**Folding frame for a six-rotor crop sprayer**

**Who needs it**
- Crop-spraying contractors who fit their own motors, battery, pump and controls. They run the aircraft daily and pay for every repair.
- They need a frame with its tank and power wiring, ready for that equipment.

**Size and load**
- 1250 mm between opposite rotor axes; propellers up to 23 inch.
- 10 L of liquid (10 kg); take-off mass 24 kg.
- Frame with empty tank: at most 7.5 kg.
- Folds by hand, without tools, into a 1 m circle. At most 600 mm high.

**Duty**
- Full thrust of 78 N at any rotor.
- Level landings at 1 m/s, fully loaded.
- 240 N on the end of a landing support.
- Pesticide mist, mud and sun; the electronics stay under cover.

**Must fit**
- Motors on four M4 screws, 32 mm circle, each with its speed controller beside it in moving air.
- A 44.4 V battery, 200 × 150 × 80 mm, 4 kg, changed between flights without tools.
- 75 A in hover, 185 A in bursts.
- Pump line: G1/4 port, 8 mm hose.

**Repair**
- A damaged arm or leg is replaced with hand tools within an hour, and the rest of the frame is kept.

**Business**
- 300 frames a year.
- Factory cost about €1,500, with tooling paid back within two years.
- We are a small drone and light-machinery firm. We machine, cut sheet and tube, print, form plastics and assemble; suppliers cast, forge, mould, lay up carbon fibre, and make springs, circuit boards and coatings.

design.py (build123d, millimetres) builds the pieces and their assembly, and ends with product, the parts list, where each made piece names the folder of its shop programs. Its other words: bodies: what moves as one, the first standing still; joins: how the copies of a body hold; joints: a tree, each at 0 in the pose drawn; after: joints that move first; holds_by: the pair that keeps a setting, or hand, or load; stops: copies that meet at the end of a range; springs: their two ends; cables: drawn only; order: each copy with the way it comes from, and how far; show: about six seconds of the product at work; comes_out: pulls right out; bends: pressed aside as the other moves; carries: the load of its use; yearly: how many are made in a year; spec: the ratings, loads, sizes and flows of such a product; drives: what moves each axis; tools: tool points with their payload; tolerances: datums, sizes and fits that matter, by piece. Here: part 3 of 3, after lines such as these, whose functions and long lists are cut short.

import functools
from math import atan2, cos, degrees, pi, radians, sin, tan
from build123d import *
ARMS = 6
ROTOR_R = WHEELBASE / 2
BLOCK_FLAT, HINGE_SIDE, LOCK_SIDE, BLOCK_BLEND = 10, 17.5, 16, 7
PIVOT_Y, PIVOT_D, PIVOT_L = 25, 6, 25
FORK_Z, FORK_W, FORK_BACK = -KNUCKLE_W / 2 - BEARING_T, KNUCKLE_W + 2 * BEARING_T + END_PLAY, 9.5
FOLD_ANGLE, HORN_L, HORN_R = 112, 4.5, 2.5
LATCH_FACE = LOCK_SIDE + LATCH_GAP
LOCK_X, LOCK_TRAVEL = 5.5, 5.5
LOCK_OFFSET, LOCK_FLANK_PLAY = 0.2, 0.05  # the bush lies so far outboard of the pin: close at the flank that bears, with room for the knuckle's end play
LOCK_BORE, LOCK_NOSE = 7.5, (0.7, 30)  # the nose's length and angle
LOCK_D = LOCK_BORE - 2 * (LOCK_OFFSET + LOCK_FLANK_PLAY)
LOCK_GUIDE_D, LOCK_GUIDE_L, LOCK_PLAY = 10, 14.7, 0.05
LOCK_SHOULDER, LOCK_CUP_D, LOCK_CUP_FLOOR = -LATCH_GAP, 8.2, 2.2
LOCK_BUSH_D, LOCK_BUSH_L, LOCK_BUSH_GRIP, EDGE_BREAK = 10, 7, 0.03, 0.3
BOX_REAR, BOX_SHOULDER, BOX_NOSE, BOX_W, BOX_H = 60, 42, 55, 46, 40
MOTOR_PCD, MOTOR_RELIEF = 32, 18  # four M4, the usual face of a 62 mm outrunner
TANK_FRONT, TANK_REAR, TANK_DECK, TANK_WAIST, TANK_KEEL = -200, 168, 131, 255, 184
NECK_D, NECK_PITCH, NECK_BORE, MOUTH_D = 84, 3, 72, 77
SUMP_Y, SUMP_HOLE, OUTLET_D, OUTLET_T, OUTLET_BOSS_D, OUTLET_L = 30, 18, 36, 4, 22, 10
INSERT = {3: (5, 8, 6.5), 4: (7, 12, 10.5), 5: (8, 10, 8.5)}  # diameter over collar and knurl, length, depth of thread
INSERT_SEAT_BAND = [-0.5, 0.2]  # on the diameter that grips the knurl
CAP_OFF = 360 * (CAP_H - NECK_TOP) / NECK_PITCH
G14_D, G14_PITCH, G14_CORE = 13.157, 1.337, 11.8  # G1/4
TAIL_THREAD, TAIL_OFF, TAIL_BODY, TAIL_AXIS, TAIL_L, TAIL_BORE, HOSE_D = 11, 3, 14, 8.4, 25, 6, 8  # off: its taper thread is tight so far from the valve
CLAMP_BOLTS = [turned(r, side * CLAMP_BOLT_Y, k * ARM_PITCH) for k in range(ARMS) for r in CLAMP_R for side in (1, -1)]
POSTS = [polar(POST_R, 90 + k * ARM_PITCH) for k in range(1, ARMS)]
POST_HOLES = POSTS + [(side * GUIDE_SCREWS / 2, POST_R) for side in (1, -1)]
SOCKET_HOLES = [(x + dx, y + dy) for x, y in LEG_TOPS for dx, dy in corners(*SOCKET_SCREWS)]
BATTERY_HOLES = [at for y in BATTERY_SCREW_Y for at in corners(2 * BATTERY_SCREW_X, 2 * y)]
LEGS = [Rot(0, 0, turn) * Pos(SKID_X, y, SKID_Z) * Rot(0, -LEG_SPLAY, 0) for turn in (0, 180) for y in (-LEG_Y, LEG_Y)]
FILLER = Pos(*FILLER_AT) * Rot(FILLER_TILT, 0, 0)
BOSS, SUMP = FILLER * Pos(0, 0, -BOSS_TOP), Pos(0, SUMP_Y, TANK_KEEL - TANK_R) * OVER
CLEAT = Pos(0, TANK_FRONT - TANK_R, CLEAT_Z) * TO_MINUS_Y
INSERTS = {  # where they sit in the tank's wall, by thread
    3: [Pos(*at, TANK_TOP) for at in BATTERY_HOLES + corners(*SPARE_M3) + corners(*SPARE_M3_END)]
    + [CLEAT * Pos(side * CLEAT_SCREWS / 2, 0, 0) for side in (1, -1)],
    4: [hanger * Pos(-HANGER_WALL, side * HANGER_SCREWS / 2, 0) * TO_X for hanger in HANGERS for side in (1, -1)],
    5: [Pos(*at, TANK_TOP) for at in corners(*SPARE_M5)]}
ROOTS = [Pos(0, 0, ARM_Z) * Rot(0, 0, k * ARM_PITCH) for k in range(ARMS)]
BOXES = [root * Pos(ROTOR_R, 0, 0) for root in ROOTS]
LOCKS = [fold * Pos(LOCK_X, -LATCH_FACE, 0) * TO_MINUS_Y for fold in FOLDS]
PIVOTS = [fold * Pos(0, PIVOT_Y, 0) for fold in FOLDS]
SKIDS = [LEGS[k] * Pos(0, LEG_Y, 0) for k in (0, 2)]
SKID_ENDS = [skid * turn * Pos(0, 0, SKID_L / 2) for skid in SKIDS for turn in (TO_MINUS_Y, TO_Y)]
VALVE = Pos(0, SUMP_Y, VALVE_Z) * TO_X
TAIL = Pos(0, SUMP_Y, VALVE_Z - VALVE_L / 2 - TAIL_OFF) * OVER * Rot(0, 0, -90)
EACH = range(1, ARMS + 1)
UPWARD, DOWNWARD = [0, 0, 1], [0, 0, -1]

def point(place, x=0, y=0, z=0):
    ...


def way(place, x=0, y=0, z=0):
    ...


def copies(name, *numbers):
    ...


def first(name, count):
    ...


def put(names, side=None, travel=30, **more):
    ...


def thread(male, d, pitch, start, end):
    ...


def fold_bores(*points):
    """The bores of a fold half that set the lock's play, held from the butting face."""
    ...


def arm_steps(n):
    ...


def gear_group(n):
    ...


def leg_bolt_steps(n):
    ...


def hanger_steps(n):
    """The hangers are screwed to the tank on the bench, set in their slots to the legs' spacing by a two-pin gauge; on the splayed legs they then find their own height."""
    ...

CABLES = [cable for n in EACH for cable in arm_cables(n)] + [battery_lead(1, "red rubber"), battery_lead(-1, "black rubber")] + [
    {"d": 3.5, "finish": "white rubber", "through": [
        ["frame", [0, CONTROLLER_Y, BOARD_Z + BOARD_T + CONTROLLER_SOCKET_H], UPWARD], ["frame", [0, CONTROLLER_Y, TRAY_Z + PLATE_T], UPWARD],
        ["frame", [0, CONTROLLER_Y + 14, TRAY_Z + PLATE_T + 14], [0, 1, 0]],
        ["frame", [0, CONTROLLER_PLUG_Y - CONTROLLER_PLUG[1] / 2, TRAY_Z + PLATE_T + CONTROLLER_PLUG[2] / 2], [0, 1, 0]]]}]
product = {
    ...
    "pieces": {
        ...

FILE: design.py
        "Hose tail": {"bought": "elbow hose barb fitting R1/4, hose 8 mm, brass", "material": "brass", "finish": "brass", "grams": 34.9,
                      "threads": [thread(True, G14_D, G14_PITCH, (0, 0, 0), (0, 0, -TAIL_THREAD))]}},
    "bodies": {
        "frame": ["Lower plate-1"],
        **{f"arm {n}": [f"{name}-{n}" for name in ("Outer fold half", "Lock bush", "Outer tube", "Motor box", "Plug bung", "Arm socket", "Arm signal socket")]
           + copies("Pivot bush", n, n + ARMS) + copies("Pinch screw", n + ARMS, n + 2 * ARMS) + copies("Clocking screw", n + ARMS, n + 2 * ARMS) for n in EACH},
        **{f"lock {n}": [f"Lock pin-{n}", f"Lock knob-{n}"] for n in EACH},
        "cap": ["Filler cap-1", "Filler gasket-1", "Vent valve-1"],
        "ball": ["Valve handle-1"]},
    "joins": [
        *[[f"{a}-{n}", f"{b}-{n}", how] for n in EACH for a, b, how in (
            ("Inner tube", "Inner fold half", "clamp"), ("Outer tube", "Outer fold half", "clamp"), ("Outer tube", "Motor box", "clamp"),
            ("Plug bung", "Outer tube", "press"), ("Arm socket", "Plug bung", "press"), ("Arm signal socket", "Plug bung", "press"),
            ("Cable bush", "Inner tube", "press"), ("Lock bush", "Outer fold half", "press"), ("Fold catch", "Inner fold half", "press"),
            ("Signal plug", "Signal header", "snap"), ("Power plug", "Board socket", "press"))],  # plugged in, and held by its sprung contacts
        *[[name, f"Outer fold half-{n}", "press"] for n in EACH for name in copies("Pivot bush", n, n + ARMS)],
        *[[f"Inner tube-{n}", f"{half}-{k}", "clamp"] for n in EACH for half in ("Root saddle", "Root clamp") for k in (2 * n - 1, 2 * n)],
        *[[f"Root pin-{k}", f"Root saddle-{k}", "press"] for k in range(1, 2 * ARMS + 1)],
        *[[name, "Power board-1", "solder"] for name in first("Board socket", ARMS) + first("Signal header", ARMS)],
        *[[name, "Canopy-1", "glue"] for name in first("Canopy foot", 4)],
        *[[f"Canopy insert-{k}", f"Canopy foot-{k}", "press"] for k in range(1, 5)],  # knurled, and melted in
        *[[f"Leg-{k}", f"Tank hanger-{k}", "clamp"] for k in range(1, 5)],
        *[[f"{name}-{k}", f"Skid-{(k + 1) // 2}", "press"] for k in range(1, 5) for name in ("Skid sleeve", "Skid plug")],
        *[[name, "Tank-1", "press"] for d in INSERTS for name in first(f"Tank insert M{d}", len(INSERTS[d]))],  # knurled and grooved, and melted in
        *[[name, "Tank-1", "weld"] for name in ("Filler neck-1", "Outlet flange-1")],
        ["Controller plug-1", "Controller tray-1", "rests"], ["Vent valve-1", "Filler cap-1", "snap"], ["Filler gasket-1", "Filler cap-1", "press"]],
    "joints": [
        *[{"name": f"fold {n}", "type": "hinge", "on": "frame", "moves": f"arm {n}", "at": point(PIVOTS[n - 1]), "axis": UPWARD,
           "range": [0, FOLD_ANGLE], "after": {f"lock {n}": LOCK_TRAVEL}, "holds_by": [f"Lock pin-{n}", f"Lock bush-{n}"]} for n in EACH],
        *[{"name": f"lock {n}", "type": "slide", "on": "frame", "moves": f"lock {n}", "at": point(LOCKS[n - 1]), "axis": way(LOCKS[n - 1], z=1),
           "range": [0, LOCK_TRAVEL]} for n in EACH],
        {"name": "cap", "type": "screw", "on": "frame", "moves": "cap", "at": point(FILLER), "axis": way(FILLER, z=1), "pitch": NECK_PITCH,
         "range": [0, CAP_OFF], "comes_out": True},
        {"name": "valve", "type": "hinge", "on": "frame", "moves": "ball", "at": point(VALVE), "axis": way(VALVE, z=1), "range": [0, 90]}],
    "stops": [
        *[{"joint": f"fold {n}", "at": at, "between": [f"Outer fold half-{n}", f"Inner fold half-{n}"]} for n in EACH for at in (0, FOLD_ANGLE)],
        *[{"joint": f"lock {n}", "at": at, "between": [f"Lock pin-{n}", f"{name}-{n}"]} for n in EACH for at, name in ((0, "Lock bush"), (LOCK_TRAVEL, "Inner fold half"))],
        {"joint": "cap", "at": 0, "between": ["Filler cap-1", "Filler neck-1"]}],
    "springs": [{"copy": f"Lock spring-{n}", "from": [f"lock {n}", point(LOCKS[n - 1], z=LOCK_CUP_FLOOR)], "to": ["frame", point(LOCKS[n - 1], z=LOCK_GUIDE_L)]} for n in EACH],
    "bends": [[f"Fold catch-{n}", f"Outer fold half-{n}"] for n in EACH],
    "tolerances": {
        "Inner fold half": fold_bores([LOCK_X, -LATCH_FACE - LOCK_GUIDE_L / 2, 0], *[[0, PIVOT_Y, side * (FORK_W + PIVOT_L) / 4] for side in (1, -1)]),
        "Outer fold half": fold_bores([LOCK_X + LOCK_OFFSET, LOCK_BUSH_L / 2 - LOCK_SIDE, 0], [0, PIVOT_Y, 0]),
        "Lock pin": {"features": [{"at": [LOCK_D / 2, 0, -LOCK_TRAVEL / 2], "size": "h8", "ra": 0.8}]},
        "Lock bush": {"features": [{"at": [LOCK_BORE / 2, 0, -LOCK_BUSH_L / 2], "size": "H7", "ra": 0.4}]},
        "Tank": {"features": [{"at": point(place, z=-INSERT[d][1] / 2), "size": INSERT_SEAT_BAND} for d in INSERTS for place in INSERTS[d]]}},
    "cables": CABLES,
    "drives": [],  # the frame is sold without motors; its own axes are set by hand
    "tools": [{"on": "Tank-1", "at": [0, 0, TANK_WAIST], "payload_kg": 10}],
    "carries": [{"on": ["Tank-1"], "newtons": 100}, {"on": ["Battery plate-1"], "newtons": 41}],
    "order": [
        put("Lower plate-1"),
        put(first("Hub post", len(POSTS)) + ["Lead guide-1"], UPWARD), put(first("Post screw", len(POST_HOLES)), DOWNWARD),
        put(first("Inlet screw", 2), DOWNWARD), put(first("Inlet spacer", 2), UPWARD), put("Battery inlet-1", UPWARD), put(first("Inlet nut", 2), UPWARD),
        {"group": "board", "steps": [put("Power board-1"), put(first("Board socket", ARMS) + first("Signal header", ARMS), UPWARD)]},
        put(first("Board spacer", 4), UPWARD), put("@board", UPWARD, 50), put(first("Board screw", 4), DOWNWARD), put(first("Standoff", 4), UPWARD),
        *[step for k in range(1, 2 * ARMS + 1) for step in (
            {"group": f"saddle {k}", "steps": [put(f"Root saddle-{k}"), put(f"Root pin-{k}", DOWNWARD)]},
            put(f"@saddle {k}", UPWARD), put(copies("Saddle screw", 2 * k - 1, 2 * k), DOWNWARD))],
        # An arm's leads come with its bung and are drawn through before the motor box goes on; cables have no step of their own
        # Until the clamp bolts are in, each motor box lies on a rest of the assembly table
        *[step for n in EACH for step in (*arm_steps(n), put(f"@arm {n}", UPWARD, 60))],
        *[put([f"Power plug-{n}", f"Signal plug-{n}"], way(ROOTS[n - 1], x=1), 12) for n in EACH],
        put("Controller tray-1", UPWARD), put(first("Tray screw", 4), UPWARD), put("Controller plug-1", UPWARD),
        put(first("Root clamp", 2 * ARMS), UPWARD), put(first("Leg spacer", 4), UPWARD), put("Upper plate-1", UPWARD),
        put(first("Leg socket", 4), DOWNWARD), put(first("Socket screw", len(SOCKET_HOLES)), UPWARD, 60),
        put(first("Clamp bolt", len(CLAMP_BOLTS)), UPWARD, 40), put(first("Post screw", 2 * len(POST_HOLES))[len(POST_HOLES):], UPWARD),
        {"group": "canopy", "steps": [put("Canopy-1"), put(first("Canopy foot", 4), DOWNWARD), put(first("Canopy insert", 4), DOWNWARD)]},
        put("@canopy", UPWARD, 80), put(first("Canopy screw", 4), DOWNWARD),
        {"group": "tank", "steps": [
            put("Tank-1"), *[put(f"Tank insert M{d}-{k + 1}", way(place, z=1)) for d in INSERTS for k, place in enumerate(INSERTS[d])],
            put("Filler neck-1", way(BOSS, z=1)), put("Outlet flange-1", DOWNWARD), put(["Valve body-1", "Valve handle-1"], DOWNWARD), put("Hose tail-1", DOWNWARD),
            put(first("Battery rail", 2), UPWARD), put("Battery plate-1", UPWARD), put(first("Battery plate screw", len(BATTERY_HOLES)), UPWARD),
            put("Tether cleat-1", way(CLEAT, z=1)), put(first("Cleat screw", 2), way(CLEAT, z=1)), *hanger_steps(1), *hanger_steps(2)]},
        gear_group(1), gear_group(2),
        {"group": "tank on legs", "steps": [put("@tank"), put("@gear 1", way(SKIDS[0], z=-1), 140)]},
        put("@tank on legs", way(SKIDS[0], z=-1), 40), *leg_bolt_steps(1), put("@gear 2", way(SKIDS[1], z=-1), 140), *leg_bolt_steps(2),
        *[put(copies("Hanger pinch screw", 2 * n - 1, 2 * n), way(SKIDS[n - 1], y=1)) for n in (1, 2)],
        {"group": "cap", "steps": [put("Filler cap-1"), put("Vent valve-1", way(FILLER, z=-1)), put("Filler gasket-1", way(FILLER, z=-1))]},
        put("@cap", way(FILLER, z=1))],
    "show": [
        {"move": {f"lock {n}": LOCK_TRAVEL for n in EACH}, "seconds": 0.4},
        {"move": {f"fold {n}": FOLD_ANGLE for n in EACH}, "seconds": 1.8},
        {"move": {"cap": CAP_OFF}, "seconds": 0.8}, {"move": {"cap": 0}, "seconds": 0.8},
        {"move": {f"fold {n}": 0 for n in EACH}, "seconds": 1.8},
        {"move": {**{f"lock {n}": 0 for n in EACH}, "valve": 90}, "seconds": 0.6}],
    "spec": {
        "size": [2 * (ROTOR_R + BOX_NOSE), None, 512],
        "grams": 5600,
        "volts": 44.4,
        "mates": [["Outlet flange-1", "G1/4"], ["Motor box-1", f"PCD {MOTOR_PCD}"]],
        "loads": [{"on": "Motor box-1", "newtons": 78, "way": UPWARD, "at": point(BOXES[0], z=BOX_H / 2)},  # a rotor's full thrust
                  {"on": "Skid-1", "newtons": 240, "way": UPWARD, "at": point(SKID_ENDS[0])},  # the take-off weight on one skid's tip
                  {"on": "Skid tee-1", "newtons": 830, "way": UPWARD, "at": point(LEGS[0])},  # a leg's share of a level landing at 1 m/s
                  *[{"in": name, "bar": 0.03} for name in ("Tank-1", "Filler cap-1")]],  # the liquid's head at twice its weight; the vent lets air in only
        "flows": [{"of": "water", "bar": 0.03, "in": [0, SUMP_Y, TANK_WAIST], "out": point(TAIL, TAIL_L - 2, 0, TAIL_AXIS),
                   "open": {"valve": 90}, "shut": {"valve": 0}, "bore": 5}]}}
